**Background**

Machine shops and packing halls need a floor-standing six-axis industrial robot arm to load machines and stack goods. Parts with their gripper weigh up to 70 kg. The maker builds machinery from castings that it machines itself. It cannot grind gear teeth, and its largest mill travels about 1 m.

**Goals**

- Payload 70 kg, its centre up to 150 mm in front of the tool face and 100 mm off the tool axis; another 15 kg of customer equipment on the elbow.
- Reach 2,050 mm from the swivel axis to the wrist centre.
- Travel, from the floor up: at least 300°, 190° and 230° in all, then ±300°, ±110° and ±400°.
- Speeds in the same order: at least 150, 130, 140, 200, 200 and 300°/s.
- Repeatability ±0.1 mm.
- Two air lines and all motor wiring must follow the arm through its whole swivel.
- 400 robots a year at a works cost below €30,000 each, without the control cabinet.

**Constraints**

- Mass at most 720 kg.
- The base, with its receptacles, stands within 700 x 600 mm and bolts to concrete with M20 anchors.
- Tool face to ISO 9409-1-80-6-M8.
- A separate cabinet supplies servo drives from 200 V three-phase, 24 V and 5 V. All lines arrive at the rear of the base; air comes at 0.49 MPa in 8 mm tube.
- Protection IP54 overall and IP67 at the wrist, which works in coolant spray.
- The load stays up when power fails. If control is lost, the first three axes must still be halted at the ends of their travel.
- Two-shift duty. New grease must be able to replace the old without opening a joint.

**Design reasoning**

**What 70 kg at full stretch asks of each axis**

The shoulder, J2, has the hardest job. With everything level, the lever from J2 to the load's centre is 920 + 980 + √(325² + 100²) = 2,240 mm. Estimated link masses give 9.81 x (140 x 0.40 + 93 x 0.93 + 28 x 1.54 + 14 x 1.94 + 70 x 2.24) = 3.6 kN m just to stand still. The elbow, J3, needs about 1.2 kN m in the same way.

At the wrist the load's centre is √(325² + 100²) = 340 mm from the bend axis: 687 N x 0.34 m = 234 N m, plus a little for the hand. The tool axis sees 687 x 0.10 = 69 N m.

The reach splits into 150 mm from swivel to shoulder, 920 mm of lower arm, and a forearm whose wrist centre lies 970 forward and 140 up from J3: 150 + 920 + √(970² + 140²) = 2,050 mm.

**Holding the shoulder without a balancer**

A 3 kW motor with a 162:1 reducer gives 14.3 x 162 x 0.8 = 1.85 kN m, so half of the holding torque would have to come from a spring or gas balancer. That is another bought unit with its own pivots and service, and it fills the space behind the arm. A 4.5 kW motor gives 28.6 x 162 x 0.8 = 3.7 kN m, and the drive is rated at 3.65. I take the larger motor, but it leaves almost no static margin at full stretch, which stays open until the links are weighed.

The cost aim also limits the range of motors: two of 4.5 kW for J1 and J2, one of 3 kW for J3 and three of 1.5 kW for the wrist. Each has a brake that closes without power, and an absolute encoder.

**Motors in the elbow, shafts in the forearm**

The J5 and J6 motors could sit at the wrist. Each weighs 5.3 kg, and moving both about 1 m outward adds some 100 N m at J2, which J2 does not have. Their wires would also have to survive the forearm's roll. So all three wrist motors stand in the elbow, and no wire passes J4.

J4 is driven by 36 on 84 teeth and a hollow 36:1 reducer. Through its bore run two concentric drives. J6's motor is on the axis and turns an 18 mm shaft; J5's motor stands beside it and turns a 40 mm tube by a toothed belt. Gears could bridge those 107.5 mm, but they would need a grease-tight case among the motors.

J5's peak asks 800 / 81 / 0.8 = 12.3 N m of the belt. On a pitch diameter of 63.7 mm that takes 194 N off the slack strand, so the belt is set to 220 N a strand. A jack screw moves the motor's plate.

**Turning two drives round the bend**

In the wrist, a mitre pair turns the tube's drive into the 81:1 J5 reducer. J6 has to cross the bend axis: a mitre pair, three spur gears in the yoke and another mitre pair lead to its 59:1 reducer. The J5 reducer's main bearings carry the hand. The bearing in the yoke's far arm floats along its axis, so it takes no thrust.

A double-lip seal on a hardened stainless ring closes the yoke. A gasket under a 6 mm cover closes its gears.

**Cables through the swivel**

A motor on the J1 axis would be simplest, but it blocks the only place where cables merely twist. J1 therefore has a hollow 35:1 reducer, with its motor 170 mm behind the axis driving 30 on 106 teeth. Six lines rise through a guard tube of 62 mm bore. They twist over about 1.2 m, which is 165 / 1.2, or about 140° a metre. The lines for the elbow go on outside the lower arm in one sleeve.

**One arm, on one side**

A forked lower arm would need a second bearing at each joint, in line with the first. A single-sided arm needs only the reducers' own bearings; J2's are rated for 7 kN m of tilting. It also leaves the elbow's other side free for the J3 motor.

The arm is ductile iron with 15 mm walls. Aluminium would save perhaps 65 kg, but only 0.4 m from J2, and the same section would bend about 2.4 times as far. Beyond J3 each kilogram costs at least 9 N m at the shoulder, so the main castings of the elbow, forearm and wrist are A356, heat treated to T6.

The arm is longer than the mill's travel. It lies askew on a fixture plate, and both reducer seats are cut in one clamping, with only the plate moved between them.

**How the pieces are made at 400 a year**

Sand casting suits this volume and the cost aim: patterns and cores are cheap, where metal dies for a dozen large shapes are not. It asks for draft, mostly 1 to 3°, about 3 mm of stock on machined faces and even walls. The base is cast iron and the turret ductile iron. Flat or blocky aluminium pieces are milled from plate, and flat covers are laser cut.

As we cannot grind teeth, the spur gears are hobbed from 42CrMo4 that is already quenched and tempered, then nitrided. No quench follows to distort them. The hardened mitre gears are bought, as are motors, reducers, bearings, seals, belt and couplings.

**Stops that bend in a crash**

J1 and J2 end on 45 mm steel pins with urethane sleeves. At the rear end J2's peak torque and the weight put (9,100 + 3,600) / 0.19 = 67 kN on a pin, about 46 mm from its socket. With a section modulus of 8,900 mm³ that is about 345 MPa, over the 335 MPa yield of S355 this thick, so J2 needs stronger pins. A crash at full speed bends the pin, which is then renewed. J3 has a 30 mm pin. Bending takes up about 3 kJ at J1 and J2 and 0.56 kJ at J3. Fully loaded, at full stretch and speed, J1 brings at least 700 x 3.05² / 2 = 3.3 kJ and J3 150 x 2.88² / 2 = 0.62 kJ, so both need buffers with more travel.

**Building and servicing it**

The J1 reducer goes into the turret, then base, guard tube and motor. The J2 drive and lower arm follow, then the elbow with its J3 drive. The three wrist motors are built onto the gear plate and slide in as one unit. The J4 reducer, hub and forearm come next. The wrist is finished on the bench, and its two shafts find their splines through cones.

Each reducer has a grease port on either side, so new grease drives out the old. Connector blocks and encoder boards stand on the castings, so covers come off without wires.

**Check against the brief**

- **Payload:** J3 to J6 met in torque, at 1.2 of 1.38 kN m, about 240 of 300 N m (J4 and J5) and 69 of 150 N m. J2's 3.6 of 3.65 kN m isn't proof, as the masses are estimated: the links must be weighed, with the customer's 15 kg on the elbow (about 0.14 kN m) in the sum. Above 3.65, J2 needs a larger drive or a balancer. Long holds at full stretch are to be tested. Hard stops are missed at J4 and J1: in them the tilting moment can pass the rating of J4's reducer (about 3 against 2 kN m) and of J1's (about 10 against 8.8 kN m). How both bear it is also to be tested. Makers of such reducers often permit about twice the rated moment in an emergency stop, which would cover both, but this must be confirmed before release. Failing that, the joint needs a larger reducer, and any weight that this adds at J4 must be saved elsewhere in the elbow, as J2 has no torque to spare.
- **Reach:** met, 2,050 mm.
- **Travel:** met, 330°, 215°, 260°, ±360°, ±125° and ±450°.
- **Speed:** J1 and J3 to J6 met by their ratios, at 175, 165, 235, 235 and 350°/s with motors below 4,000 rpm. J2 is geared for 145°/s and should meet its 130 too, though with full load at full stretch the controller lowers its acceleration. Even at 2 rad/s² it comes to 130°/s, or 2.27 rad/s, in 2.27² / (2 x 2) = 1.29 rad, or 74°, and stops in as much again: 148° of its 215°. With about 800 kg m² to turn, the motor's rotor included, that asks at most 3.6 + 0.8 x 2 = 5.2 of 9.1 kN m peak. This can mean 40 N m at 3,510 rpm, which the motor's torque curve must confirm. In shorter swings there it stays slower.
- **Repeatability:** to be tested. J1's gear pair alone leaves about 0.07 mm of play at full reach.
- **Lines through the swivel:** route provided; cable life to be tested.
- **Mass:** met, 640 of 720 kg.
- **Floor space:** met, about 618 x 500 of 700 x 600 mm, with holes for eight M20 anchors.
- **Tool face, air and supply:** met, with six M8 on 80 mm, two 8 mm tubes, and 200, 24 and 5 V lines from the rear.
- **IP54 and IP67:** to be tested.
- **Power failure and end stops:** all axes have brakes; J2's must hold 3,600 / 162 = 22 N m, which its maker must confirm. The pins on J1 to J3 miss by the sums above, and must be reworked before stopping is tested. The wrist axes have only software limits.
- **Greasing:** met, though the lower arm's two covers, the cap on the wrist and the tool must come off to reach some of the ports, and the covers and the cap then need fresh sealant. Two-shift life is to be tested.
- **Cost:** not costed, so the €30,000 stays open until all pieces are priced. Sand castings, three motor sizes, no balancer and no ground gears serve it.

The model that follows still shows J1 and J4 with the reducers described above. It can't be released for building until both are settled for hard stops, the stops themselves are reworked and J2's load is confirmed.

design.py (build123d, millimetres) builds the pieces and their assembly, and ends with product, the parts list, where each made piece names the folder of its shop programs. Its other words: bodies: what moves as one, the first standing still; joins: how the copies of a body hold; joints: a tree, each at 0 in the pose drawn; couples: gears, screws, belts and cables; cables: drawn only; order: each copy with the way it comes from, and how far; show: about six seconds of the product at work; stands: false if it is held, hung or bolted down; mounted: what a wall, door or bench holds; carries: the load of its use; yearly: how many are made in a year; spec: the ratings, loads, sizes and flows of such a product; drives: what moves each axis; tools: tool points with their payload. Part 1 of 5:

FILE: design.py
"""Six-axis industrial robot, 70 kg payload, 2050 mm reach.

Base and turret are drawn about the foot of J1, the lower arm about J2, the elbow and forearm about
the point of J4 above J3, and the wrist about its centre. Round pieces are drawn along their own z.
"""
import functools
import math
from typing import NamedTuple

from build123d import *


# ---------------------------------------------------------------- skeleton
J2_X, J2_Z = 150, 590
ARM_L = 920  # J2 to J3
ELBOW_UP = 140  # J3 to J4
FOREARM_L = 970  # above J3 to the wrist centre
TOOL_L = 175  # wrist centre to the tool flange
J4_Z, WRIST_X = J2_Z + ARM_L + ELBOW_UP, J2_X + FOREARM_L
J2, J3, MID = (J2_X, J2_Z), (0, -ELBOW_UP), (0, 0)  # J3 as the elbow sees it
ARM, ELBOW, WRIST = Pos(J2_X, 0, J2_Z), Pos(J2_X, 0, J4_Z), Pos(WRIST_X, 0, J4_Z)

# ---------------------------------------------------------------- shop sizes
DRAFT = 1.5  # degrees, on sand castings
STOCK = 3  # on cast faces that are machined
WALL = 5  # of the cast covers
LEAD = 0.5  # lead-in chamfers
PLAY = 0.04  # of a spigot in its seat, off the shaft
WIDE_PLAY = 0.1  # of a spigot over 50 across
TIGHT = 0.01  # of a bearing on its ground seat, k5
SLIP = 0.02  # of a keyed hub, off the shaft
DRIVEN = 0.02  # of a dowel or key in the piece that keeps it
END_PLAY = 0.2  # of a spigot that keeps a bearing in, so that its flange seats first
BACKLASH = 0.03  # off each tooth, in modules
WASHER = (8.4, 16, 1.6)  # hardened; with 27 N m an M8 pulls 20 kN, which it spreads to 146 MPa
CIRCLIP = (49.5, 1.85, 1.75)  # the groove, its width and the ring of DIN 472 47 x 1.75
SHIM_T = 0.5  # behind a mitre gear; picked from 0.3 to 0.7 to set its mesh
SMALL_DOWEL, DOWEL, LARGE_DOWEL = (6, 14), (8, 20), (12, 30)
DOWEL_SLOT = 2  # longer than wide: a dowel that only clocks a piece enters a slot, which takes up what its distance scatters
ZERO_PIN = (10, 16)  # with J1, J2 or J3 at zero, a gauge pin goes through one link and this deep into the next
NOTCH_W = 6  # with J4, J5 or J6 at zero, a gauge lies in two such notches across the joint
ADD, CUT, KEEP = Mode.ADD, Mode.SUBTRACT, Mode.INTERSECT
UP, DOWN = (Align.CENTER, Align.CENTER, Align.MIN), (Align.CENTER, Align.CENTER, Align.MAX)
PLANES = {"x": Plane.YZ, "y": Plane.XZ, "z": Plane.XY}


class Thread(NamedTuple):
    pitch: float
    core: float
    clearance: float
    head: float
    counterbore: float


METRIC = {3: Thread(0.5, 2.5, 3.4, 5.5, 6.5), 4: Thread(0.7, 3.3, 4.5, 7, 8), 5: Thread(0.8, 4.2, 5.5, 8.5, 10),
          6: Thread(1, 5, 6.6, 10, 11), 8: Thread(1.25, 6.8, 9, 13, 15), 10: Thread(1.5, 8.5, 11, 16, 18),
          12: Thread(1.75, 10.2, 13.5, 18, 20), 16: Thread(2, 14, 17.5, 24, 26)}


SOCKETS = {3: 2.5, 4: 3, 5: 4, 6: 5, 8: 6, 10: 8, 12: 10, 16: 14}


def point(axis, spot, level):
    """The point at a level of an axis; spot gives its other two coordinates in the order x, y, z."""
    u, v = spot
    return Vector({"x": (level, u, v), "y": (u, level, v), "z": (u, v, level)}[axis])


def facing(way, level, spot=MID):
    """A plane whose z points along a way such as "-y"."""
    return Plane(point(way[1], spot, level), (0, 1, 0) if way[1] == "x" else (1, 0, 0), point(way[1], MID, int(way[0] + "1")))


def polar(radius, degrees, centre=MID):
    return centre[0] + radius * math.cos(math.radians(degrees)), centre[1] + radius * math.sin(math.radians(degrees))


def circle_of(count, diameter, centre=MID, start=None):
    return [polar(diameter / 2, (180 / count if start is None else start) + 360 * k / count, centre) for k in range(count)]


def mirrored(half):
    """A closed outline from its half on the positive side of the second coordinate."""
    return half + [(u, -v) for u, v in reversed(half)]


ALONG_X = facing("+x", 0)


class Screws(NamedTuple):
    """A set of like screws. seats: the planes that their heads bear on; grip: what they clamp;
    sink: depth of their counterbores; through: thickness of the wall, where it is tapped right through;
    washer: thickness of the washers under their heads, which is part of the grip."""
    size: int
    length: float
    seats: list
    grip: float
    sink: float = 0
    through: float = 0
    washer: float = 0

    @property
    def counterbore(self):
        return WASHER[1] + 1 if self.washer else METRIC[self.size].counterbore

    @property
    def floors(self):
        return [seat.offset(-self.washer) for seat in self.seats]

    @property
    def thread_depth(self):
        return self.through or math.ceil(self.length - self.grip + 1.5 * METRIC[self.size].pitch)

    @property
    def drill_depth(self):
        return self.through or math.ceil(self.thread_depth + 2 * METRIC[self.size].pitch)

    @property
    def mouths(self):
        return [seat.offset(-self.grip) for seat in self.seats]

    def moved(self, place):
        return self._replace(seats=[Plane(place.location * seat.location) for seat in self.seats])

    def seen_from(self, place):
        return self._replace(seats=[Plane(place.location.inverse() * seat.location) for seat in self.seats])


def screws(size, length, way, level, spots, grip, sink=0, through=0):
    return Screws(size, length, [facing(way, level, spot) for spot in spots], grip, sink, through)


def on_washers(group):
    """The same screws, each lifted by a washer."""
    return group._replace(seats=[seat.offset(WASHER[2]) for seat in group.seats], grip=group.grip + WASHER[2], washer=WASHER[2])


class Stop(NamedTuple):
    """A steel pin that a screw down its middle holds in a socket, with a urethane sleeve stretched onto its end."""
    pin: float
    socket: float  # its depth
    out: float
    boss: float
    sleeve: tuple  # bore, outside, length
    screw: tuple  # size, length, depth of its counterbore

    def fixing(self, *sockets):
        size, length, sink = self.screw
        return Screws(size, length, [socket.offset(self.out - sink) for socket in sockets], self.socket + self.out - sink, sink)


class SetScrew(NamedTuple):
    """Keeps a keyed hub on its shaft along z. It stands square to the key, at a level."""
    size: tuple
    shaft: float
    hub: float
    level: float

    @property
    def top(self):
        return facing("+y", (self.shaft - SLIP) / 2 + self.size[1], (0, self.level))


class Motor(NamedTuple):
    square: float
    corner: float  # across the flange's corners
    pilot: float
    circle: float
    screw: int
    flange: float
    body: float
    encoder: float
    shaft: float
    shaft_l: float
    key: tuple  # width, height over the shaft, length
    bearing: tuple
    end_screw: int  # in the end of the shaft

    def fixing(self, length, through):
        return screws(self.screw, length, "-z", -self.flange, circle_of(4, self.circle), self.flange, through=through)

    def end_fixing(self, hub, length):
        """The screw and washer that draw a hub of this length onto the shaft's shoulder."""
        top = COLLAR + hub + END_WASHERS[self.end_screw][2]
        return screws(self.end_screw, length, "+z", top, [MID], top - self.shaft_l)


class Reducer(NamedTuple):
    """The flange stands on z = 0, the pilot lies below it and the output face looks up."""
    flange: float
    flange_t: float
    pilot: float
    pilot_l: float
    nose: float
    nose_z: float
    out: float
    out_z: float
    bore: float
    case_screws: Screws
    out_screws: Screws
    ratio: int
    bearing: tuple  # outside diameter and width of its two main bearings
    dowel: tuple  # clocks the link on the carrier
    dowel_off: float
    grease_ways: tuple = ()  # through the carrier, where its bore is taken by a shaft

    def dowel_mouth(self, place=Plane.XY):
        return Plane(place.location * facing("+z", self.out_z, (self.dowel_off, 0)).location)


# ---------------------------------------------------------------- motors, reducers and gears
COLLAR = 19  # a motor's flange to the shoulder of its shaft
ENCODER_L, PLUG_H, SPIGOT_L = 36, 18, 3
END_WASHERS = {10: (10.5, 44, 3), 5: (5.3, 22, 2), 4: (4.3, 18, 2)}
BIG_MOTOR = Motor(180, 232, 114.3, 200, 12, 18, 212, 96, 35, 45, (10, 3, 22), (40, 80, 18), 10)
MID_MOTOR = Motor(130, 164, 110, 145, 8, 12, 165, 80, 24, 49, (8, 3, 24), (30, 62, 16), 8)
SMALL_MOTOR = Motor(100, 132, 95, 115, 8, 10, 138, 60, 16, 36, (5, 2, 14), (20, 47, 14), 5)
J4_DRAIN_ANGLE, GREASE_WAY_D = -36, 8  # between two of the carrier's screws
J1_REDUCER = Reducer(347, 30, 290, 35, 290, 48, 240, 55, 110, screws(12, 40, "+z", 17, circle_of(16, 320), 17, 13),
                     screws(16, 50, "+z", 83, circle_of(12, 190), 28, 8), 35, (254, 16), LARGE_DOWEL, 95)
J2_REDUCER = Reducer(300, 30, 255, 40, 255, 32, 222, 41, 56, screws(12, 40, "+z", 17, circle_of(16, 278), 17, 13),
                     screws(16, 55, "+z", 73, circle_of(12, 168), 32, 8), 162, (236, 14), LARGE_DOWEL, 84)
J3_REDUCER = Reducer(238, 24, 196, 44, 196, 26, 172, 36, 30, screws(10, 35, "+z", 13, circle_of(16, 217), 13, 11),
                     screws(12, 40, "+z", 58, circle_of(12, 136), 22, 8), 121, (186, 14), DOWEL, 68)
J4_REDUCER = Reducer(180, 12, 148, 1, 148, 65, 112, 72, 66, screws(6, 16, "-z", 6.5, circle_of(16, 163), 5.5, 6.5),
                     screws(8, 30, "+z", 89, circle_of(10, 92), 17, 10), 36, (140, 16), DOWEL, 46, [polar(46, J4_DRAIN_ANGLE)])
J5_REDUCER = Reducer(166, 20, 132, 9, 124, 42, 104, 48, 26, screws(6, 25, "+z", 13, circle_of(12, 149), 13, 7),
                     screws(8, 25, "+z", 61, circle_of(10, 84), 13, 9), 81, (116, 10), DOWEL, 42)
J6_REDUCER = Reducer(120, 31, 96, 8, 96, 32, 80, 33, 30, screws(5, 35, "+z", 25, circle_of(12, 108), 25, 6),
                     screws(6, 20, "+z", 43, circle_of(12, 66), 10, 7), 59, (88, 8), SMALL_DOWEL, 21)
INPUT_BEARING = (6, 18)  # where a reducer's input runs in its carrier
# The spur gears are hobbed from steel that is already quenched and tempered, then gas nitrided 0.3 deep at 520 C. No quench follows the hob,
# so the flanks keep its grade 7 and their backlash. At the drives' peaks they bear 500, 300 and 450 MPa.
J1_MODULE, J1_TEETH, J1_PINION_TEETH, J1_FACE = 2.5, 106, 30, 24
J4_MODULE, J4_TEETH, J4_PINION_TEETH, J4_FACE = 2, 84, 36, 16
J6_MODULE, J6_TEETH, J6_FACE = 1.25, 35, 16  # three in a row in the yoke
J1_PINION_L, J4_PINION_L = 26.5, 17.5
J1_SLEEVE = (108, 84, 76, -42)  # the hollow input: outside, spigot for the gear, bore, level of its end face
J4_SLEEVE = (64, 46, 43, -2)
J1_GEAR_BEARING, J4_GEAR_BEARING = (100, 125, 13), (65, 85, 10)  # steady each centre gear on the side away from its reducer
J1_WEB, J4_WEB = 13, 10  # from each centre gear's back to that bearing
J1_GEAR_SCREWS = screws(6, 20, "+z", 5.5, circle_of(6, 96), 5.5)  # as each gear sees them
J4_GEAR_SCREWS = screws(4, 12, "+z", 4.5, circle_of(6, 55), 4.5)
J1_GEAR_HOLES, J1_GEAR_HOLE_D = circle_of(6, 186), 50  # lighten it and let the grease through
J2_INPUT = [(53, COLLAR, 51), (30, 51, 95)]  # the input gears' diameters, each from and to a level over its motor's flange
J3_INPUT = [(40, COLLAR, 55), (28, 55, 154), (30 - TIGHT, 156, 169), (27, 172, 250)]
J2_INPUT_SCREW, J3_INPUT_SCREW = screws(10, 60, "+z", 85, [MID], 85 - BIG_MOTOR.shaft_l, 10), screws(8, 200, "+z", 231, [MID], 231 - MID_MOTOR.shaft_l, 19)
BIG_MITRE, SMALL_MITRE = (2, 28, 8), (2, 20, 9)  # module, teeth, face; at the peaks of J5 and J6 their roots bear about 100 MPa
SMALL_SET, LARGE_SET = (4, 5), (6, 6)  # set screws
BELT_PITCH, BELT_W, PULLEY_W, J5_PULLEY_TEETH = 5, 25, 29, 40
J5_CENTRES, J6_CENTRES = 107.5, 2 * J6_MODULE * J6_TEETH  # the J5 belt is 415 long
BELT_T, BELT_TRAVEL = 1.8, 8  # over the pulley; how far the J5 motor slides each way, which changes the centres by -2 and +2.6
J5_SPLINE, J6_SPLINE, SPLINE_RUN_OUT = (1, 30), (0.8, 20), 15  # module and teeth; the neck that the hob runs into
SMALL_KEY, STUB_KEY, THIN_KEY = (4, 4, 12, 2.5), (5, 5, 12, 3), (6, 4, 14, 2.5)  # width, height, length, depth of the seat

# ---------------------------------------------------------------- stops and harness
# A stop pin stays elastic under its drive's peak torque. In a crash at full speed it bends, and is renewed:
# those of J1 and J2 take up to 3 kJ in 25 mm, that of J3 560 J in 10 mm.
BIG_STOP, SMALL_STOP = Stop(45, 60, 57, 86, (44, 57, 50), (10, 120, 11)), Stop(30, 60, 38, 76, (29, 39, 24), (8, 100, 13))
SHOULDER_POWER_D, ARM_POWER_D, SIGNAL_D, HOSE_D = 18, 16, 8, 8
TRUNK_D, SHOULDER_TRUNK_D, HARNESS_D = 38, SHOULDER_POWER_D + SIGNAL_D, 32  # all six lines; those of J1 and J2; the sleeve round the other four
CLIP_T, CLIP_LEG = 4, 11  # a P-clip's band, and how far its screw stands from the bore
ENTRY, ENTRY_WINDOW, ENTRY_T, ENTRY_OFF = (-40, 40, -35, 35, 4), (-24, 35, -20, 20, 10), 17, 19  # a split frame over a window that plugs pass through
ENTRY_SCREWS = screws(5, 25, "+z", ENTRY_T, [(x, y) for x in (-33, 33) for y in (-28, 28)], ENTRY_T)


def clip_screws(diameter, *feet):
    """Each foot is a plane on the casting, under the middle of a bundle that runs along its y."""
    return Screws(6, 12, [Plane(foot.location * Pos(diameter / 2 + CLIP_LEG, 0, CLIP_T)) for foot in feet], CLIP_T)


def clip_middle(diameter, foot):
    return foot.offset(diameter / 2 + CLIP_T).origin


# ---------------------------------------------------------------- base
FOOT_T, PLINTH_D, PLINTH_T = 30, 606, 33
FOOT = mirrored([(195, 35), (250, 90), (250, 219), (219, 250), (90, 250), (35, 195), (-35, 195), (-90, 250),
                 (-246, 250), (-252, 243), (-300, 243), (-318, 218), (-318, 120)])
DRUM_D, DRUM_WALL, DECK_D, DECK_Z, DECK_UNDER = 370, 26, 320, 204, 168
REAR_X, REAR_W, REAR_Z, REAR_WALL = -322, 226, 195, 18
ANCHORS = [(sx * u, sy * v) for u, v in ((214, 150), (150, 214)) for sx in (1, -1) for sy in (1, -1)]  # M20
ANCHOR_D, ANCHOR_SEAT_D = 22, 40
LOCATORS, LOCATOR_D = [(-280, 200), (-280, -200), (230, 108), (230, -108)], 8  # floor dowels
WINDOW_Z, WINDOW = 97, (150, 78)  # behind the connector box
CONNECTOR_BOX, BOX_POCKET = (200, 96, 26), 16
BOX_FACE = REAR_X - CONNECTOR_BOX[2]
BOX_SCREWS = screws(6, 30, "-x", REAR_X - 19, [(y, WINDOW_Z + z) for y in (-89, 89) for z in (-37, 37)], 19, 7)
POWER_PORT, POWER_FLANGE, POWER_CUT_OUT = (0, WINDOW_Z + 18), (140, 43, 5), (112, 36)  # of a rectangular connector of size 24 B
POWER_SCREWS = screws(4, 12, "-x", BOX_FACE - POWER_FLANGE[2], [(y, POWER_PORT[1] + z) for y in (-65, 65) for z in (-16, 16)], POWER_FLANGE[2], through=CONNECTOR_BOX[2] - BOX_POCKET)
SIGNAL_PORT, SIGNAL_THREAD = (0, WINDOW_Z - 23), (24, 1.5)
AIR_PORTS, AIR_THREAD = [(y, SIGNAL_PORT[1]) for y in (33, 60)], (16, 1.5)
EARTH_SCREW = screws(6, 10, "-y", -CONNECTOR_BOX[0] / 2, [(REAR_X - 17, WINDOW_Z)], 0)
GUARD_D, GUARD_SEAT_D, GUARD_BORE, GUARD_Z = 70, 72, 62, (167, 345)  # the seal's track passes freely through the seat
J1_LUG, J1_LUG_Z = (-277, -175, -24.5, 24.5, 8), 222  # meets the stop at 166 degrees each way
BASE_CLIP = Plane((-227, 0, 125), (0, 1, 0), (0, 0, -1))  # on the rib under that lug
BASE_CLIP_SCREW = clip_screws(TRUNK_D, BASE_CLIP)
J1_ZERO_R, J1_ZERO_ANGLE, J1_ZERO_Z = 210, 120, 190
J1_ZERO = polar(J1_ZERO_R, J1_ZERO_ANGLE)

# ---------------------------------------------------------------- turret
DISC_D, DISC_UNDER, DISC_TOP = 506, 255, 338
GEAR_ROOM_D, GEAR_ROOM_Z, PILOT_Z, PLATFORM_Z = 278, 325, 291, 341
BARREL_D, BARREL_Y, BARREL_BORE = 314, (-186, 85), 252
J2_WALL_Y, J2_MOTOR_SEAT = (25, 42), 196  # the wall that carries the J2 motor, and its square seat
J1_SEAL = (70, 90, 10)
J1_MOTOR_AT = (-J1_MODULE * (J1_TEETH + J1_PINION_TEETH) / 2, 0)
J1_SEAT, J2_SEAT = facing("-z", DISC_UNDER), facing("+y", BARREL_Y[1], J2)
J1_MOTOR, J2_MOTOR = facing("-z", PLATFORM_Z, J1_MOTOR_AT), facing("+y", J2_WALL_Y[0], J2)
J1_MOTOR_SCREWS = BIG_MOTOR.fixing(35, 0).moved(J1_MOTOR)
J2_MOTOR_SCREWS = BIG_MOTOR.fixing(35, J2_WALL_Y[1] - J2_WALL_Y[0]).moved(J2_MOTOR)
J1_GEAR = facing("+z", DISC_UNDER - J1_SLEEVE[3])
J1_BOSS_Z = (J1_GEAR.origin.Z + J1_WEB, GEAR_ROOM_Z - 1)  # the centre gear's bearing floats on it, and the seal sits in its end
J1_STOP, J2_STOPS = facing("-z", DISC_UNDER, (222, 0)), [facing("+y", BARREL_Y[1], polar(190, a, J2)) for a in (220.5, 300.5)]
J1_STOP_SCREW, J2_STOP_SCREWS = BIG_STOP.fixing(J1_STOP), BIG_STOP.fixing(*J2_STOPS)
J2_ZERO = (146, -74)  # as the lower arm sees it
RIM_BLOCK, RIM_BLOCK_Z = (83, 121, 200, 276), 269
FIXTURE_HOLES, FIXTURE_HOLE_D = [(x, y) for x in (-102, 102) for y in (-254, 254)], 8  # through those blocks
# The robot is lifted folded, J2 at 80 and J3 at -80, by three slings on M16 eyebolts, DIN 580, from a hook 2.2 m over its foot.
# One eye stands in this block, whose hole drains it, and two on the front of the lower arm, which then looks up
TURRET_EYE = screws(16, 27, "+z", DISC_TOP, FIXTURE_HOLES[:1], 0)
CHEEK_Y = BARREL_Y[1] - 5
TURRET_ENTRY, TURRET_CLIP = facing("+y", CHEEK_Y, (46, 386)), Plane((-150, -136, PLATFORM_Z), (0, -1, 0), (0, 0, 1))
TURRET_CLIP_SCREW = clip_screws(SHOULDER_TRUNK_D, TURRET_CLIP)
HOOD = [(-300, -200), (-90, -200), (-54, -164), (-54, 86), (-88, 120), (-322, 120), (-358, 68), (-358, -120)]
HOOD_TOP, HOOD_BAND, RIDGE_Y = 603, 15, (-172, 86)
RIDGE = [(-293, 586), (-133, 586), (-137, 643), (-222, 643), (-256, 670), (-277, 670), (-290, 655)]
RIDGE_RADII, RIDGE_ROOM_RADII = [3, 3, 4, 70, 25, 20, 25], [3, 3, 3, 75, 20, 15, 20]
RIDGE_TAIL, RIDGE_TAIL_Z, RIDGE_STEP, RIDGE_STEP_Z = (-240, -143, 78, 111), 644, (-150, -114, 102, 112), 636  # the ridge ends in two steps
HOOD_SCREWS = screws(6, 25, "-z", PLATFORM_Z - 13, [(-290, -186), (-344, -108), (-344, 58), (-188, -188)], 13, 4)
TUNNEL = (-144, 46, 430)  # cable way from the hood to the bore of J1: sides and roof
TUNNEL_LAND, FOAM_T = 10, 8  # of the hood's seal, squeezed to 5.5
TUNNEL_FACE = Plane((-48.5, 0, DISC_TOP), (0, 1, 0), (1, 0, 0)).rotated((0, -1, 0))  # leans with the hood's wall
DUCT_X, DUCT_Z = (79, 205), 385
DUCT = [(-170, 730), (-262, 718), (-300, 665), (-300, 640), (-243, 588), (-243, 370), (-170, 370)]
DUCT_RADII, DUCT_ROOM_RADII = [6, 16, 30, 30, 110, 6, 6], [6, 10, 24, 24, 116, 6, 6]
J2_COVER_D, J2_COVER_TIP = 264, (116, -240)
J2_COVER_SCREWS = screws(5, 20, "-y", BARREL_Y[0] - 8, [polar(118, a, J2) for a in (-2, 182)] + [((DUCT_X[0] + DUCT_X[1]) / 2, DUCT_Z + 12)], 8, 55)
BLOCK = (70, 60, 60)  # connector block
TURRET_BLOCK = facing("+z", PLATFORM_Z, (-256, -140))
BOARD, BOARD_T, BOARD_HOLES, STANDOFF_L = (90, 52), 1.6, [(x, y) for x in (-41, 41) for y in (-22, 22)], 10
TRUNK_PLUG, ENCODER_PLUGS = (27, 16), [(x, 16) for x in (-27, -14, -1, 12)]  # on the board
CELL_AT, CELL_PEGS = (0, -12), [(-23.25, 6), (23.25, -6)]  # an AA holder and its two pegs
TURRET_BOARD = Plane((-310, -6, PLATFORM_Z), (0, -1, 0), (0, 0, 1))
BLOCK_SCREWS = screws(5, 16, "+z", 8, [(0, -BLOCK[1] / 2 - 7), (0, BLOCK[1] / 2 + 7)], 8)
STANDOFFS = screws(3, 6, "+z", 0, BOARD_HOLES, 0)
BOARD_SCREWS = screws(3, 6, "+z", STANDOFF_L + BOARD_T, BOARD_HOLES, BOARD_T)

# ---------------------------------------------------------------- lower arm
COLLAR_Y, COLLAR_STOCK = 120, 4  # faced with the carrier's seat, 3 clear of the reducer's nose
ARC_Y, HUB_Y, ARM_Y, PARTING_Y, OUTER_Y = 146, 154, 178, 192, 272
HUB_D, HEAD_D, ARM_WALL = 306, 246, 15
ARM_SIDE = [(120, 0), (152, 55), (155, 345), (137, 604), (131, 616), (96, 865), (60, ARM_L), (-75, ARM_L), (-63, 800), (-50, 730), (-60, 675), (-72, 335),
            (-100, 232), (-143, 195), (-143, 60), (-120, 0)]  # the hollow in its rear edge, which leaves the harness room
HUB_PLATE = [(156, -62), (146, -92), (100, -96), (-150, 0), (-143, 195), (-100, 222), (0, 222), (70, 208), (122, 184), (156, 180)]
HUB_ARC = [polar(r, angle) for r, angle in ((140, 115), (140, 58), (222, 58), (231, 62), (232, 70), (232, 80), (232, 90), (232, 115))]
LUG_FRONT, LUG_BACK = 86, 130  # its faces are radial, and meet the stops 2 degrees past the ends of J2's range
STOP_LUG = [polar(140, LUG_BACK), polar(140, LUG_FRONT), polar(222, LUG_FRONT), (8, 234), (-22, 241), (-100, 233), (-136, 210), polar(222, LUG_BACK)]
ARM_BACK = [(OUTER_Y, 122), (320, 162), (336, 230), (336, 300), (300, 462), (OUTER_Y, 620)]  # y and z of the outer face
SCOOP = (178, 160, 258, 100)  # a ball's centre and radius
ARM_PAD, ARM_PAD_T = (-25, 100, 368, 505), 4
PAD_HOLLOW_INSET = 10  # the core follows that pad, so that the wall stays even
POCKET_D, ARM_COVER_D, ARM_COVER_T, SEAT_Y = 198, 230, 6, OUTER_Y + 2
ARM_J2, ARM_J3 = facing("+y", BARREL_Y[1]), facing("+y", 148, (0, ARM_L))
FIXTURE_SINK = (20, 6)  # in every second hole of the J3 carrier's seat, for the heads of the fixture's screws
COVER_SCREWS = screws(5, 16, "+z", ARM_COVER_T, circle_of(6, 213, start=0), ARM_COVER_T)
ARM_COVERS = [facing("+y", SEAT_Y, (0, z)) for z in (0, ARM_L)]
ARM_CLIPS = [facing("+y", y, (0, z)) for z, y in ((265, 338), (650, SEAT_Y))]
CLIP_SCREWS, CLIP_PAD_D, CLIP_BOSS = clip_screws(HARNESS_D, *ARM_CLIPS), 60, (24, 24)  # the boss inside: diameter and depth
EYE_Y, EYE_PAD, EYE_BOSS = 214, (40, 44), (40, 44)  # the milled pad: along the arm and across; the boss inside: diameter and depth
ARM_EYES = Screws(16, 27, [facing("+x", x, (EYE_Y, z)) for x, z in ((157, 85), (150, 470))], 0)
J3_STOP_R, J3_STOP_ANGLE = 141, 225  # of the pin on the elbow
J3_LUG_R, J3_LUG_Y, J3_LUG_ANGLES = (124, 149), (153, 206), [(54, 74), (116, 136)]  # two lugs on the head meet it 1 degree past each end of the range
CLIP_PADS = [((foot.origin.X + 12, foot.origin.Z), foot.origin.Y) for foot in ARM_CLIPS]

# ---------------------------------------------------------------- elbow
BACK_X, FRONT_X, PLATE_X, CASE_X, RING_X, COLLAR_X = -118, 111, 125, 170, 178, 215
NEAR_Y, FAR_Y, TOP_Z, STEP_Z, SILL_Z, ELBOW_WALL = -165, 145, 183, 158, -110, 9
ELBOW_SECTION = [(NEAR_Y, SILL_Z), (FAR_Y, SILL_Z), (FAR_Y, 130), (120, TOP_Z), (-90, TOP_Z), (NEAR_Y, 77)]
BACK_SECTION = [(NEAR_Y, -92), (FAR_Y, -92), (FAR_Y, 130), (132, STEP_Z), (-108, STEP_Z), (NEAR_Y, 77)]
FRONT_OPENING = [(-156, -82), (120, -86), (120, 158), (-84, 158), (-156, 78)]
REAR_OPENING = [(-156, -72), (131, -72), (131, 112), (119, 152), (-102, 152), (-156, 76)]  # each of the three motors comes straight out
J3_DRUM_D, J3_FLANGE_Y, J3_BORE, J3_WALL_Y = 250, -200, 176, (-75, -58)
J3_SEAT, J3_MOTOR = facing("+y", ARM_J3.origin.Y, J3), facing("+y", J3_WALL_Y[0], J3)
J3_MOTOR_SCREWS = MID_MOTOR.fixing(25, J3_WALL_Y[1] - J3_WALL_Y[0]).moved(J3_MOTOR)
J3_INPUT_BEARING, J3_CIRCLIP_Y, J3_FLOOR_Y = (30, 47, 9), 92, 98  # steadies the long input gear next to its teeth, between a shoulder and a circlip
J3_STOP_AT = polar(J3_STOP_R, J3_STOP_ANGLE, J3)
J3_STOP = facing("+y", 136, J3_STOP_AT)
J3_STOP_FLANK = 25  # degrees off the radius; a flank on each side braces the stop's boss against the drum
J3_ZERO_R = 140
J3_ZERO, ARM_J3_ZERO = (0, -ELBOW_UP - J3_ZERO_R), (0, ARM_L - J3_ZERO_R)
J3_COVER_L, J3_COVER_D = 102, (186, 142)
J3_COVER_SCREWS = screws(6, 20, "-y", J3_FLANGE_Y - 6, circle_of(4, 206, J3), 6, 20)
NAME_PAD, NAME_PAD_Y = [(-112, 2), (92, 2), (92, 132), (-112, 132)], -170
TOP_PADS, PAD_Z, PAD = [(28, -11), (94, -11)], 208, (26, 136)
PAD_HOLES = screws(8, 10, "+z", PAD_Z, [(x, y + d) for x, y in TOP_PADS for d in (-40, 40)], 0)
ELBOW_ENTRY = facing("+y", FAR_Y, (70, 45))
HOSE_HOLES, BUSH_D = [(-30, 36), (-8, 36)], 12
PLATE_SCREWS = screws(8, 25, "+x", FRONT_X + 5, [(-152, -97), (-50, -98), (60, -98), (132, -10), (132, 84), (128, 132),
                                                 (70, 171), (-10, 171), (-76, 171), (-113, 133)], 5, 9)
PLATE_DOWELS = [facing("+x", FRONT_X, spot) for spot in ((5, -101), (38, 171))]
REAR_COVER_L = 50
REAR_SCREWS = screws(6, 45, "-x", BACK_X - 30, [(-152, -79), (132, -79), (132, 123), (-124, 117)], 30, REAR_COVER_L - 25)
ELBOW_BLOCK, ELBOW_BOARD = facing("-x", -85, (94, -8)), facing("-x", -102, (-56, 118))  # both face the rear cover
BLOCK_SEAT, STANDOFF_SEAT_D = (74, 130, -65, 49, 11), 8
J4_MOTOR_ANGLE, J5_MOTOR_ANGLE = 57.5, 163.4
J4_MOTOR_AT, J5_MOTOR_AT = polar(J4_MODULE * (J4_TEETH + J4_PINION_TEETH) / 2, J4_MOTOR_ANGLE), polar(J5_CENTRES, J5_MOTOR_ANGLE)
# The J6 motor stands on a solid block, and the J5 motor on a plate that slides on it; the block leads their heat into the gear plate.
# The belt pulls the plate's edge against the block's step, and a jack screw lifts it: a turn adds 0.3 to the centres. It is set to 220 N a strand,
# at which the upper one, plucked through the gauge's way, rings at 230 Hz; the peak torque takes 194 N off the slack one.
# The jack screw is reached through a plug in the roof, the gauge's window and the plate's three screws through the rear opening
MOTOR_PLATE_X, MOTOR_PLATE_T, MOTOR_WAY_D, COUPLING_WAY_D, BELT_ROOM_D = 55, 12, 72, 34, 76
SLIDE_X = MOTOR_PLATE_X + MOTOR_PLATE_T
BLOCK_STEP_Y, PLATE_TOP, JACK_LUG_Z, JACK_AT = -51, 100, (112, 129), (MOTOR_PLATE_X + MOTOR_PLATE_T / 2, -76)
MOTOR_PLATE = [(-153, -54), (BLOCK_STEP_Y, -54), (BLOCK_STEP_Y, 88), (-63, PLATE_TOP), (-100, PLATE_TOP), (-100, 114), (-123, 114), (-123, 81), (-147, 81), (-153, 74)]
MOTOR_BLOCK = [(-154, -56), (72, -56), (72, 49), (12, 49), (-40, JACK_LUG_Z[1]), (-86, JACK_LUG_Z[1]), (-102, 106), (-122, 106), (-154, 74)]
JACK_SCREW, JACK_PORT = screws(6, 45, "+z", JACK_LUG_Z[1], [JACK_AT], JACK_LUG_Z[1] - PLATE_TOP), facing("+z", TOP_Z, JACK_AT)
JACK_THREAD = JACK_SCREW._replace(length=JACK_SCREW.length + BELT_TRAVEL)  # deep enough for the whole travel
GAUGE_WAY, GAUGE_WINDOW = (130, 24), (50, 20)  # square to the middle of the belt: the way's length and width; the window's height over the centres, and diameter
GAUGE = Rot(0, 0, J5_MOTOR_ANGLE) * Pos(J5_CENTRES / 2, 0) * Rot(0, 0, -90)
GAUGE_WINDOW_AT = tuple((GAUGE * Pos(GAUGE_WINDOW[0], 0)).position)[:2]
SLIDE_SCREWS = on_washers(screws(8, 30, "-x", MOTOR_PLATE_X, [(-135, -36), (-71, -36), (-112, 96)], MOTOR_PLATE_T))
MOTOR_BLOCK_SCREWS = screws(8, 45, "-x", 78, [(61, -40), (61, 36), (-103, -40), (-72, 92)], FRONT_X - 78, 23, PLATE_X - FRONT_X)
BLOCK_DOWELS = [facing("-x", FRONT_X, spot) for spot in ((61, -2), (-126, -22))]
J4_MOTOR, J5_MOTOR, J6_MOTOR = facing("+x", FRONT_X, J4_MOTOR_AT), facing("+x", MOTOR_PLATE_X, J5_MOTOR_AT), facing("+x", MOTOR_PLATE_X)
J4_MOTOR_SCREWS = SMALL_MOTOR.fixing(22, PLATE_X - FRONT_X).moved(J4_MOTOR)
J5_MOTOR_SCREWS, J6_MOTOR_SCREWS = SMALL_MOTOR.fixing(20, MOTOR_PLATE_T).moved(J5_MOTOR), SMALL_MOTOR.fixing(25, 0).moved(J6_MOTOR)
J4_SEAT = facing("+x", 149)
J4_GEAR = facing("-x", J4_SEAT.origin.X + J4_SLEEVE[3])
J4_PINION_ROOM_D, J4_ROOM_X = 84, 150
CASE_FRONT = [(-6, 181), (-15, 116), (-48, 104), (-122, 38), (-120, -18), (-58, -92), (8, -136), (48, -136), (100, -82), (142, -22), (142, 128), (118, 181)]
CASE_FLARE = [(-22, 0), (-20, 14), (-12, 18), (-22, 8), (-20, -6), (-12, -10), *[(0, 0)] * 6]  # how far each corner spreads at the root
CASE_SCREWS = on_washers(screws(8, 50, "+x", CASE_X - 9, [(14, 160), (104, 160), (124, 20), (84, -72), (-106, 8), (-30, -97)], CASE_X - 9 - PLATE_X, 16, PLATE_X - FRONT_X))
CASE_DOWELS = [facing("+x", PLATE_X, spot) for spot in ((-90, 50), (124, 106))]
J5_REAR_BEARING, J5_SEAL, J5_HUB_BEARING = (40, 52, 7), (42, 52, 4), (35, 47, 7)
REAR_BEARING_X, BOSS_X = FRONT_X + 2, J4_GEAR.origin.X - J4_WEB  # against a lip in the gear plate; the end of that plate's boss
BOSS_SHOULDER = (J4_GEAR_BEARING[0] + 5, BOSS_X - J4_GEAR_BEARING[2] - 1)  # diameter and x
COLLAR_NOTCH = ((207, 0), (222, 0), -77)
BRACKET_Z, BRACKET_T, BRACKET_Y, BRACKET_X = TOP_Z + 1, 3, (92, 172), (84, 188)
BRACKET_FLANGE = [(188, 16), (208, 44), (184, 152), (150, 152), (84, 60)]  # x, and depth below the top
BRACKET_SCREWS = screws(5, 12, "+z", BRACKET_Z + BRACKET_T, [(FRONT_X + 7, y) for y in (99, 111)], BRACKET_T)
AIR_OUTLETS, BULKHEAD_D = [(104, 150), (160, 152)], 14

# ---------------------------------------------------------------- forearm
HUB_X, ROOT_X, ROOT_D, ROOT_SPIGOT, JOINT_X = (217, 252), 272, 169, (110, 4), FOREARM_L - 163
FOREARM_SIDE = [(56, ROOT_X), (53, 352), (48.5, 378), (48.5, 694), (39.5, 757), (45, 783)]  # radius and x
ROOT_STEP = (66, 280)  # radius and x
JOINT_D, JOINT_BACK = 130, (46.5, 786)  # the flange at the wrist; its back is flat for the screws' heads
FOREARM_BORE = [(19, HUB_X[1] - 12), (19, ROOT_X), (43, 300), (38, 380), (38, 690), (29, 757), (27, 785), (27, JOINT_X + 12)]
ROOT_BORE = (44, 280)  # milled, so that it keeps the hub's bearing in and leads the J5 tube onto its spline
FOREARM_PADS, PAD_Y = [(413, 38), (620, 69)], -62  # x and length; 38 high
FOREARM_LUG, FOREARM_LUG_Y = (609, 631, 28, 48), -48
FOREARM_HOLES = screws(8, 10, "-y", PAD_Y, [(413, 0), (604, 0), (636, 0)], 0)
ROOT_CIRCLE, JOINT_CIRCLE = 151, 110
ROOT_SCREWS = on_washers(screws(8, 40, "+x", ROOT_X, circle_of(8, ROOT_CIRCLE), ROOT_X - HUB_X[1]))
JOINT_SCREWS = on_washers(screws(8, 40, "-x", JOINT_BACK[1], circle_of(8, JOINT_CIRCLE), JOINT_X - JOINT_BACK[1]))
ROOT_DOWEL, JOINT_DOWEL = facing("+x", HUB_X[1], (0, ROOT_CIRCLE / 2)), facing("-x", JOINT_X, (0, JOINT_CIRCLE / 2))  # as they stand on the hub and the wrist
HUB_SEAL, HUB_NOTCH = (38, 48, 4), ((0, -80), (0, -90), HUB_X[0] + 10)
TUBE_D, TUBE_BORE, TUBE_X, TAIL_D, SOCKET_L = 40, 28, (262, JOINT_X - 2), 30, 34
TUBE_SPLINE_L, TUBE_RELIEF = 26, (33, 10)
J6_SHAFT_D, J6_SPAN_D, J6_SHAFT_X, J6_SPLINE_L = 12, 18, (93, 743), 22  # the span whirls at 5200 rpm and runs at 3450

# ---------------------------------------------------------------- wrist
NECK_X = JOINT_X - FOREARM_L
NECK_SIDE = [(65, -141), (41, -115), (39, -104), (39, 0)]
NECK_BEARING, NECK_SEAT_X, NECK_SPIGOT_L = (40, 62, 12), -55, 5
NECK_WAY, PINION_ROOM = (59, -44), [(31, -46), (32, -25), (26, -18)]  # lets the J5 pinion pass: diameter and end; radius and x
INNER_BEARING, CROSS_BEARING, YOKE_BEARING = (12, 21, 5), (30, 47, 9), (60, 78, 10)
NECK_SEAL, INNER_SEAL = (45, 62, 8), (12, 21, 4)  # keep the wrist's grease out of the forearm
WRIST_HEAD_D, HEAD_Y, BEND_FLANGE_D, BEND_FLANGE_Y = 112, 45, 170, (-52, -30)
MITRE_TIP, MITRE_BACK, CROSS_Y, TRUNNION_Y = 14, 33, 55, 70  # from the apex: a small mitre gear's shaft and its back; the outer bearing
MITRE_PASS, MITRE_ROOM = 44, (46, 96)  # the way of a cross shaft's gear; the last gear's room: diameter and floor
J5_SEAT, J6_SEAT = facing("-y", BEND_FLANGE_Y[0]), facing("+x", 125)
YOKE_Y, YOKE_H, YOKE_ROOM_Y, YOKE_ROOM = (47, 102), 104, 73, (-34, 114, -36, 36, 26)
# A double-lip seal in the yoke runs on a hardened stainless ring on the head, open toward the grease of the yoke's bearing and gears
YOKE_SEAL, TRACK_BORE, TRACK_L, TRACK_TIGHT = (70, 85, 8), 64, 11, 0.06
YOKE_FLOAT, YOKE_WAY_D, YOKE_FACE_D = 1, 63, 116  # of the bearing on the trunnion; round the trunnion's end; faced to clear the head
YOKE_BEARING_Y = HEAD_Y + TRACK_L + YOKE_FLOAT
YOKE_SHOULDER_Y, YOKE_RELIEF = YOKE_BEARING_Y + YOKE_BEARING[2], (72, 1)  # stops the outer ring, and clears the inner one
BULLET_D = 56  # round the second cross shaft
OCTAGON, OCTAGON_X, BRIDGE_X = 140, 108, 88
HORN, HORN_Y = [(OCTAGON_X, 62), (82, 61), (76, 52), (76, 44), (BRIDGE_X, 22)], -44  # spreads the bend arm's screws
BEND_ARM_Y, BEND_ARM_D, BEND_BOSS, BEND_CAP = (-75, -97), 166, (144, -122), (124, 16)
BEND_ARM_SCREWS = screws(10, 30, "-y", BEND_ARM_Y[0] - 11, mirrored([(99, 10), (99, 30), (87, 51)]), 11, 11)
BEND_DOWELS = [facing("-y", BEND_ARM_Y[0], spot) for spot in mirrored([(102, 47)])]
CAP_SCREWS = screws(5, 20, "+z", BEND_CAP[1] - 6, circle_of(3, 44), BEND_CAP[1] - 6, 6)
CAP = facing("-y", BEND_BOSS[1])
GASKET_T, GASKET_GAP, YOKE_COVER_T = 1, 0.8, 6  # the cover is stiff enough to squeeze the gasket between its screws
YOKE_COVER_SCREWS = screws(5, 16, "+y", YOKE_Y[1] + GASKET_GAP + YOKE_COVER_T, [(-43, 0), *mirrored([(0, 43), (60, 43), (115, 30)])], GASKET_GAP + YOKE_COVER_T)
# The idler's post stands on a long foot that lies along the tooth forces: a spigot locates it, and two screws hold it down
POST_FOOT, POST_FOOT_T, POST_SPIGOT, POST_COLLAR_D, POST_WASHER = (20, 70), 5, (10, 4), 14.5, (5.3, 15, 1.2)
J6_GEAR_Y, IDLER_AT = YOKE_ROOM_Y + POST_FOOT_T + 1, (J6_CENTRES / 2, 0)
POST, POST_L = facing("+y", YOKE_ROOM_Y, IDLER_AT), J6_GEAR_Y + J6_FACE + END_PLAY - YOKE_ROOM_Y
POST_SCREWS = screws(5, 16, "+z", POST_FOOT_T, [(0, -29), (0, 29)], POST_FOOT_T)  # as the post sees them
IDLER_SCREW = screws(5, 10, "+z", POST_L + POST_WASHER[2], [MID], POST_WASHER[2])
CROSS_END = J6_GEAR_Y + J6_FACE - LEAD  # so that the washer bears on the gear
CROSS_SCREW = screws(4, 12, "+z", CROSS_END + LEAD + END_WASHERS[4][2], [MID], LEAD + END_WASHERS[4][2])
HEAD_NOTCH, YOKE_NOTCH, NOSE_NOTCH = ((0, HEAD_Y - 8), (0, HEAD_Y + 7), -49), ((0, YOKE_Y[0] - 7), (0, YOKE_Y[0] + 8), -49), ((117, 0), (132, 0), -66)  # ends and floor
TOOL_NOTCH = ((0, -48), (0, -56))
TOOL_D, TOOL_T, TOOL_RECESS, TOOL_CIRCLE, TOOL_DOWEL, TOOL_DOWEL_L = 100, 17, (50, 6), 80, 8, 10  # ISO 9409-1-80-6-M8
TOOL_SCREWS = screws(8, 10, "+z", TOOL_T, circle_of(6, TOOL_CIRCLE, start=0), 0, through=TOOL_T)
TOOL = facing("+x", TOOL_L - TOOL_T)

# Grease ports: each reducer has one on its input side and one on its output side, so that new grease drives the old out through it,
# and the yoke has one at each end of its gears. They are M6, each with the length of its drilled way, or take a taper plug
TURRET_PORT = (facing("+z", DISC_TOP + 4, (-22, 122)), 20)
J1_DRAIN, J1_DRAIN_WAY = facing("+y", DRUM_D / 2 - 3, (0, 186)), (50, 84, 12, 181)  # under the reducer; the groove's ends, width and floor
ARM_PORTS = [(facing("+y", y, (0, z)), 34) for y, z in ((161, 0), (209, ARM_L))]
J2_OUTLET, J3_OUTLET = (facing("+x", 310, (44, 575)), 37), (facing("-z", -262, (0, 101)), 32)
CASE_PORT = (facing("-y", -130, (146, -8)), 46)
J4_DRAIN = Plane((*polar(ROOT_D / 2, J4_DRAIN_ANGLE), HUB_X[0] + 14), (0, 0, 1), (*polar(1, J4_DRAIN_ANGLE), 0))  # as the hub sees it
J4_DRAIN_L = 44
WRIST_PORT, J5_OUTLET = (facing("-z", 2 - WRIST_HEAD_D / 2), 26), (facing("-y", BEND_BOSS[1] + 3), 20)  # the outlet lies under the cap
TILT_PORT, J6_OUTLET = (facing("-z", -46, (100, 0)), 26), (facing("+z", TOOL_T - TOOL_RECESS[1] - 2), 13)  # the outlet is sunk in the tool's recess
YOKE_PORTS = [(facing("-z", 2 - YOKE_H / 2, (x, 86)), 16) for x in (14, J6_CENTRES)]
PORT_THREAD_L, PORT_SEAT_D, TAPER_PLUG, TAPER_THREAD_L = 8, 14, (10, 1), 12


# ================================================================ features
def outline(corners, radius=0):
    """A polygon with round corners; radius may list one for each corner."""
    with BuildSketch() as flat:
        Polygon(*corners, align=None)
        if isinstance(radius, list):
            for corner, r in zip(corners, radius):
                fillet(flat.vertices().sort_by_distance(corner)[0], r)
        elif radius:
            fillet(flat.vertices(), radius)
    return flat.sketch


def oblong(u0, u1, v0, v1, radius=0):
    return outline([(u0, v0), (u1, v0), (u1, v1), (u0, v1)], radius)


def slot(length, width, angle=0):
    with BuildSketch() as flat:
        SlotOverall(length, width, angle) if length > width else Circle(width / 2)
    return flat.sketch

def inset(corners, wall):
    """The corners of a counter-clockwise polygon, moved inward by a wall."""
    moved = []
    for before, here, after in zip(corners[-1:] + corners[:-1], corners, corners[1:] + corners[:1]):
        a, b = ((Vector(q) - Vector(p)).normalized().rotate(Axis.Z, 90) for p, q in ((before, here), (here, after)))
        moved.append(tuple(Vector(here) + (a + b) * (wall / (1 + a.dot(b))))[:2])
    return moved


def drafted(start, end, low, parting, high, angle=DRAFT):
    """Corners (along a pull, across it) of a band that runs from start to end at the parting, and narrows from there both ways."""
    leans = [(level, abs(level - parting) * math.tan(math.radians(angle))) for level in (low, parting, high)]
    return [(level, start + lean) for level, lean in leans] + [(level, end - lean) for level, lean in leans[::-1]]


def plane_at(axis, level):
    return PLANES[axis].offset(-level if axis == "y" else level)


def slab(axis, sketch, start, end, draft=0, mode=ADD):
    """Extrudes a sketch along an axis from one level to another; draft narrows it toward the end."""
    way = point(axis, MID, math.copysign(1, end - start))
    faces = [face if face.normal_at().dot(way) > 0 else -face for face in (plane_at(axis, start) * sketch).faces()]
    extrude(faces, abs(end - start), way, taper=draft, mode=mode)


def drum(axis, centre, diameter, start, end, draft=0, mode=ADD):
    """A cylinder along an axis from one level to another; draft narrows it toward the end."""
    length = abs(end - start)
    with Locations(facing(("+" if end > start else "-") + axis, start, centre)):
        if draft:
            Cone(diameter / 2, diameter / 2 - length * math.tan(math.radians(draft)), length, align=UP, mode=mode)
        else:
            Cylinder(diameter / 2, length, align=UP, mode=mode)


def turned(section, place=Plane.XY, radius=0, mode=ADD):
    """Revolves a half section of (radius, height) corners about a plane's z; radius rounds the corners off the axis."""
    face = Face(Wire.make_polygon(section))
    if radius:
        face = face.fillet_2d(radius, [v for v in face.vertices() if v.X > 0 and min(z for _, z in section) < v.Y < max(z for _, z in section)])
    revolve(Plane(place.origin, place.x_dir, -place.y_dir) * face, Axis(place.origin, place.z_dir), mode=mode)


def broken(section, size=LEAD):
    """A counter-clockwise half section with a chamfer on each square outside corner."""
    corners = []
    for before, here, after in zip(section[-1:] + section[:-1], section, section[1:] + section[:1]):
        a, b = Vector(here) - Vector(before), Vector(after) - Vector(here)
        square = here[0] > 0 and a.normalized().cross(b.normalized()).Z > 0.99 and min(a.length, b.length) > 2.2 * size
        corners += [tuple(Vector(here) + v * size)[:2] for v in (-a.normalized(), b.normalized())] if square else [here]
    return corners


def seat(place, diameter, depth, lead=LEAD):
    """A bore down from a plane, with its lead-in."""
    r = diameter / 2
    turned([(0, -depth), (r, -depth), (r, -lead), (r + lead, 0), (0, 0)], place, mode=CUT)


def holes(places, diameter, depth, align=DOWN):
    with Locations(*places):
        Cylinder(diameter / 2, depth, align=align, mode=CUT)


def clearance_holes(group):
    holes(group.seats, METRIC[group.size].clearance, group.grip)
    if group.sink:
        holes(group.floors, group.counterbore, group.sink, UP)


def tapped_holes(*groups):
    for group in groups:
        holes(group.mouths, group.size, group.thread_depth)
        holes(group.mouths, METRIC[group.size].core, group.drill_depth)


def dowel_holes(mouths, dowel, driven=0, align=DOWN):
    """Each takes half of a dowel; driven: how much it is smaller, in the piece that keeps the dowel."""
    holes(mouths, dowel[0] - driven, dowel[1] / 2 + 1, align)


def slot_outline(mouth, towards, dowel):
    aim = mouth.to_local_coords(Vector(towards))
    return mouth * slot(dowel[0] + DOWEL_SLOT, dowel[0], math.degrees(math.atan2(aim.Y, aim.X)))


def dowel_slot(mouth, towards=(0, 0, 0), dowel=DOWEL, align=UP):
    """It takes half of a dowel, and points at the spigot or the other dowel that locates the piece."""
    extrude(slot_outline(mouth, towards, dowel), dowel[1] / 2 + 1, mouth.z_dir if align == UP else -mouth.z_dir, mode=CUT)


def hole_and_slot(pair, align=UP):
    dowel_holes(pair[:1], DOWEL, align=align)
    dowel_slot(pair[1], pair[0].origin, align=align)


def notch(start, end, floor, mouth):
    """A round-ended zeroing notch between two points of the plan, from its floor along z."""
    with BuildSketch(mode=Mode.PRIVATE) as flat:
        SlotCenterPoint((Vector(start) + Vector(end)) / 2, end, NOTCH_W)
    slab("z", flat.sketch, floor, mouth, mode=CUT)


def grease_port(place, length, spot_faced=True):
    if spot_faced:
        holes([place], PORT_SEAT_D, 12, UP)
    holes([place], 6, PORT_THREAD_L)
    holes([place], METRIC[6].core, length)


def entry_outline(place, size):
    return Pos(place.origin.X, place.origin.Z) * oblong(*size)


def stop_sockets(stop, *places):
    for place in places:
        seat(place, stop.pin, stop.socket, 1)
    tapped_holes(stop.fixing(*places))


def cored_sockets(stop, *places):
    with Locations(*[place.offset(STOCK) for place in places]):
        Cone(stop.pin / 2 - STOCK - 2, stop.pin / 2 - STOCK, stop.socket, align=DOWN, mode=CUT)


def circlip_groove(spot, level):
    drum("y", spot, CIRCLIP[0], level, level + CIRCLIP[1], mode=CUT)


def taper_port(place, length):
    holes([place], TAPER_PLUG[0] - TAPER_PLUG[1], length)
    holes([place], TAPER_PLUG[0], min(length, TAPER_THREAD_L))


def set_screw_hole(screw):
    drum("y", (0, screw.level), screw.size[0], 0, screw.hub / 2 + 1, mode=CUT)


def keyseat(key, diameter, middle):
    """A round-ended seat in the +x side of a shaft along z."""
    width, _, length, depth = key
    slab("x", Pos(0, middle) * slot(length, width, 90), diameter / 2 - depth, diameter, mode=CUT)


def keyway(width, reach, start, end):
    slab("z", oblong(0, reach, -width / 2, width / 2), start, end, mode=CUT)


def spur_outline(module, teeth, socket=False):
    """Involute teeth of 20 degrees; the first stands on +x. A socket's outline is the room that such teeth slide into."""
    pitch, (above, below, thinning) = module * teeth / 2, (1.25, 1.1, -BACKLASH) if socket else (1, 1.25, BACKLASH)
    base, tip, root = pitch * math.cos(math.radians(20)), pitch + above * module, pitch - below * module

    def half(r):
        involute = [math.sqrt(max((q / base) ** 2 - 1, 0)) - math.acos(min(base / q, 1)) for q in (pitch, r)]
        return math.degrees((math.pi / 2 - thinning) * module / 2 / pitch + involute[0] - involute[1])

    radii, step, edges = (root, pitch, tip), 360 / teeth, []
    for k in range(teeth):
        rising, falling = ([polar(r, k * step + side * half(r)) for r in radii[::-side]] for side in (-1, 1))
        edges += [Edge.make_three_point_arc(*rising), Edge.make_line(rising[-1], falling[0]), Edge.make_three_point_arc(*falling),
                  Edge.make_line(falling[-1], polar(root, (k + 1) * step - half(root)))]
    return Face(Wire(edges))


def tip_diameter(module, teeth):
    return module * (teeth + 2)


def root_diameter(module, teeth):
    return module * (teeth - 2.5)


def spline(size, start, end):
    """Cuts the teeth of a spline in a shaft along z."""
    slab("z", Sketch([Face(Wire.make_circle(tip_diameter(*size)))]) - spur_outline(*size), start, end, mode=CUT)


# ================================================================ base
def window():
    return oblong(-WINDOW[0] / 2, WINDOW[0] / 2, WINDOW_Z - WINDOW[1] / 2, WINDOW_Z + WINDOW[1] / 2, 12)


@functools.cache
def cast_base():
    with BuildPart() as base:
        slab("z", outline(FOOT, 4), -STOCK, PLINTH_T, DRAFT)
        turned([(PLINTH_D / 2, FOOT_T), (PLINTH_D, FOOT_T), (PLINTH_D, PLINTH_T), (PLINTH_D / 2, PLINTH_T)], mode=CUT)
        r = DRUM_D / 2
        turned([(0, FOOT_T), (r + 4, FOOT_T), (r + 4, PLINTH_T), (r, PLINTH_T + 4), (r - 4, DECK_Z - 2),
                (DECK_D / 2 + 2, DECK_Z - 2), (DECK_D / 2, DECK_Z + STOCK), (0, DECK_Z + STOCK)])
        box = mirrored([(-100, 152), (-165, REAR_W / 2), (REAR_X - 2 * STOCK, REAR_W / 2)])
        slab("z", outline(box, [6, 90, 6, 6, 90, 6]), -STOCK, REAR_Z, 1)
        for angle in (-112.5, -67.5, -22.5, 22.5, 67.5, 112.5):  # stepped lugs round the drum
            slab("z", Rot(0, 0, angle) * oblong(r - 9, r + 27, -16, 16), FOOT_T, PLINTH_T + 7, 3)
            slab("z", Rot(0, 0, angle) * oblong(r - 9, r + 11, -15, 15), FOOT_T, PLINTH_T + 14, 3)
        slab("z", oblong(*J1_LUG), REAR_Z - 5, J1_LUG_Z, DRAFT)
        slab("z", Rot(0, 0, J1_ZERO_ANGLE) * oblong(r - 20, J1_ZERO_R + 20, -19, 19, 10), FOOT_T, J1_ZERO_Z, DRAFT)
        inside = r - DRUM_WALL
        turned([(0, -STOCK), (inside + 3, -STOCK), (inside - 3, DECK_UNDER), (0, DECK_UNDER)], mode=CUT)
        with BuildPart(mode=CUT):
            slab("z", oblong(REAR_X + REAR_WALL - 4, -110, REAR_WALL - REAR_W / 2, REAR_W / 2 - REAR_WALL, 12), -STOCK, DECK_UNDER - 4, 2)
            slab("z", Pos(BASE_CLIP.origin.X, 0) * oblong(-13, 13, -REAR_W, REAR_W), DECK_UNDER - 4, BASE_CLIP.origin.Z, 2, CUT)
        drum("z", MID, GUARD_SEAT_D - 2 * STOCK, DECK_UNDER, DECK_Z + STOCK, 2, CUT)
    return base.part


def make_base():
    with BuildPart() as base:
        add(cast_base())
        split(bisect_by=Plane.XY)
        drum("z", MID, DECK_D + 10, DECK_Z, DECK_Z + STOCK, mode=CUT)
        split(bisect_by=Plane.YZ.offset(REAR_X))
        seat(Plane.XY.offset(DECK_Z), J1_REDUCER.out, DECK_Z - DISC_UNDER + J1_REDUCER.out_z)
        drum("z", MID, GUARD_SEAT_D, 0, DECK_Z, mode=CUT)
        drum("z", MID, GUARD_SEAT_D + 10, 0, GUARD_Z[0] + 5, mode=CUT)
        start, end, width, floor = J1_DRAIN_WAY
        slab("z", Pos(0, (start + end) / 2) * slot(end - start + width, width, 90), floor, DECK_Z, mode=CUT)
        taper_port(J1_DRAIN, J1_DRAIN.origin.Y - end)
        dowel_slot(J1_REDUCER.dowel_mouth(J1_SEAT), dowel=J1_REDUCER.dowel)
        holes([facing("+z", J1_ZERO_Z, J1_ZERO)], *ZERO_PIN)
        clearance_holes(J1_REDUCER.out_screws.moved(J1_SEAT))
        holes([facing("+z", FOOT_T + 1, spot) for spot in ANCHORS], ANCHOR_SEAT_D, 5, UP)
        holes([facing("+z", PLINTH_T, spot) for spot in ANCHORS], ANCHOR_D, PLINTH_T)
        holes([facing("+z", PLINTH_T, spot) for spot in LOCATORS], LOCATOR_D, PLINTH_T)
        slab("x", window(), REAR_X, REAR_X + REAR_WALL + 8, mode=CUT)
        tapped_holes(BOX_SCREWS, BASE_CLIP_SCREW)
    return base.part


# ================================================================ turret
def j2_cover_rim(grow=0):
    with BuildSketch() as rim:
        with Locations(J2):
            Circle(J2_COVER_D / 2 + grow)
        add(oblong(DUCT_X[0] - grow, DUCT_X[1] + grow, DUCT_Z - grow, J2_Z + 95, 6))
    return rim.sketch


def stop_pad():
    return oblong(170, DISC_D / 2 - 3, -BIG_STOP.boss / 2, BIG_STOP.boss / 2, 10)
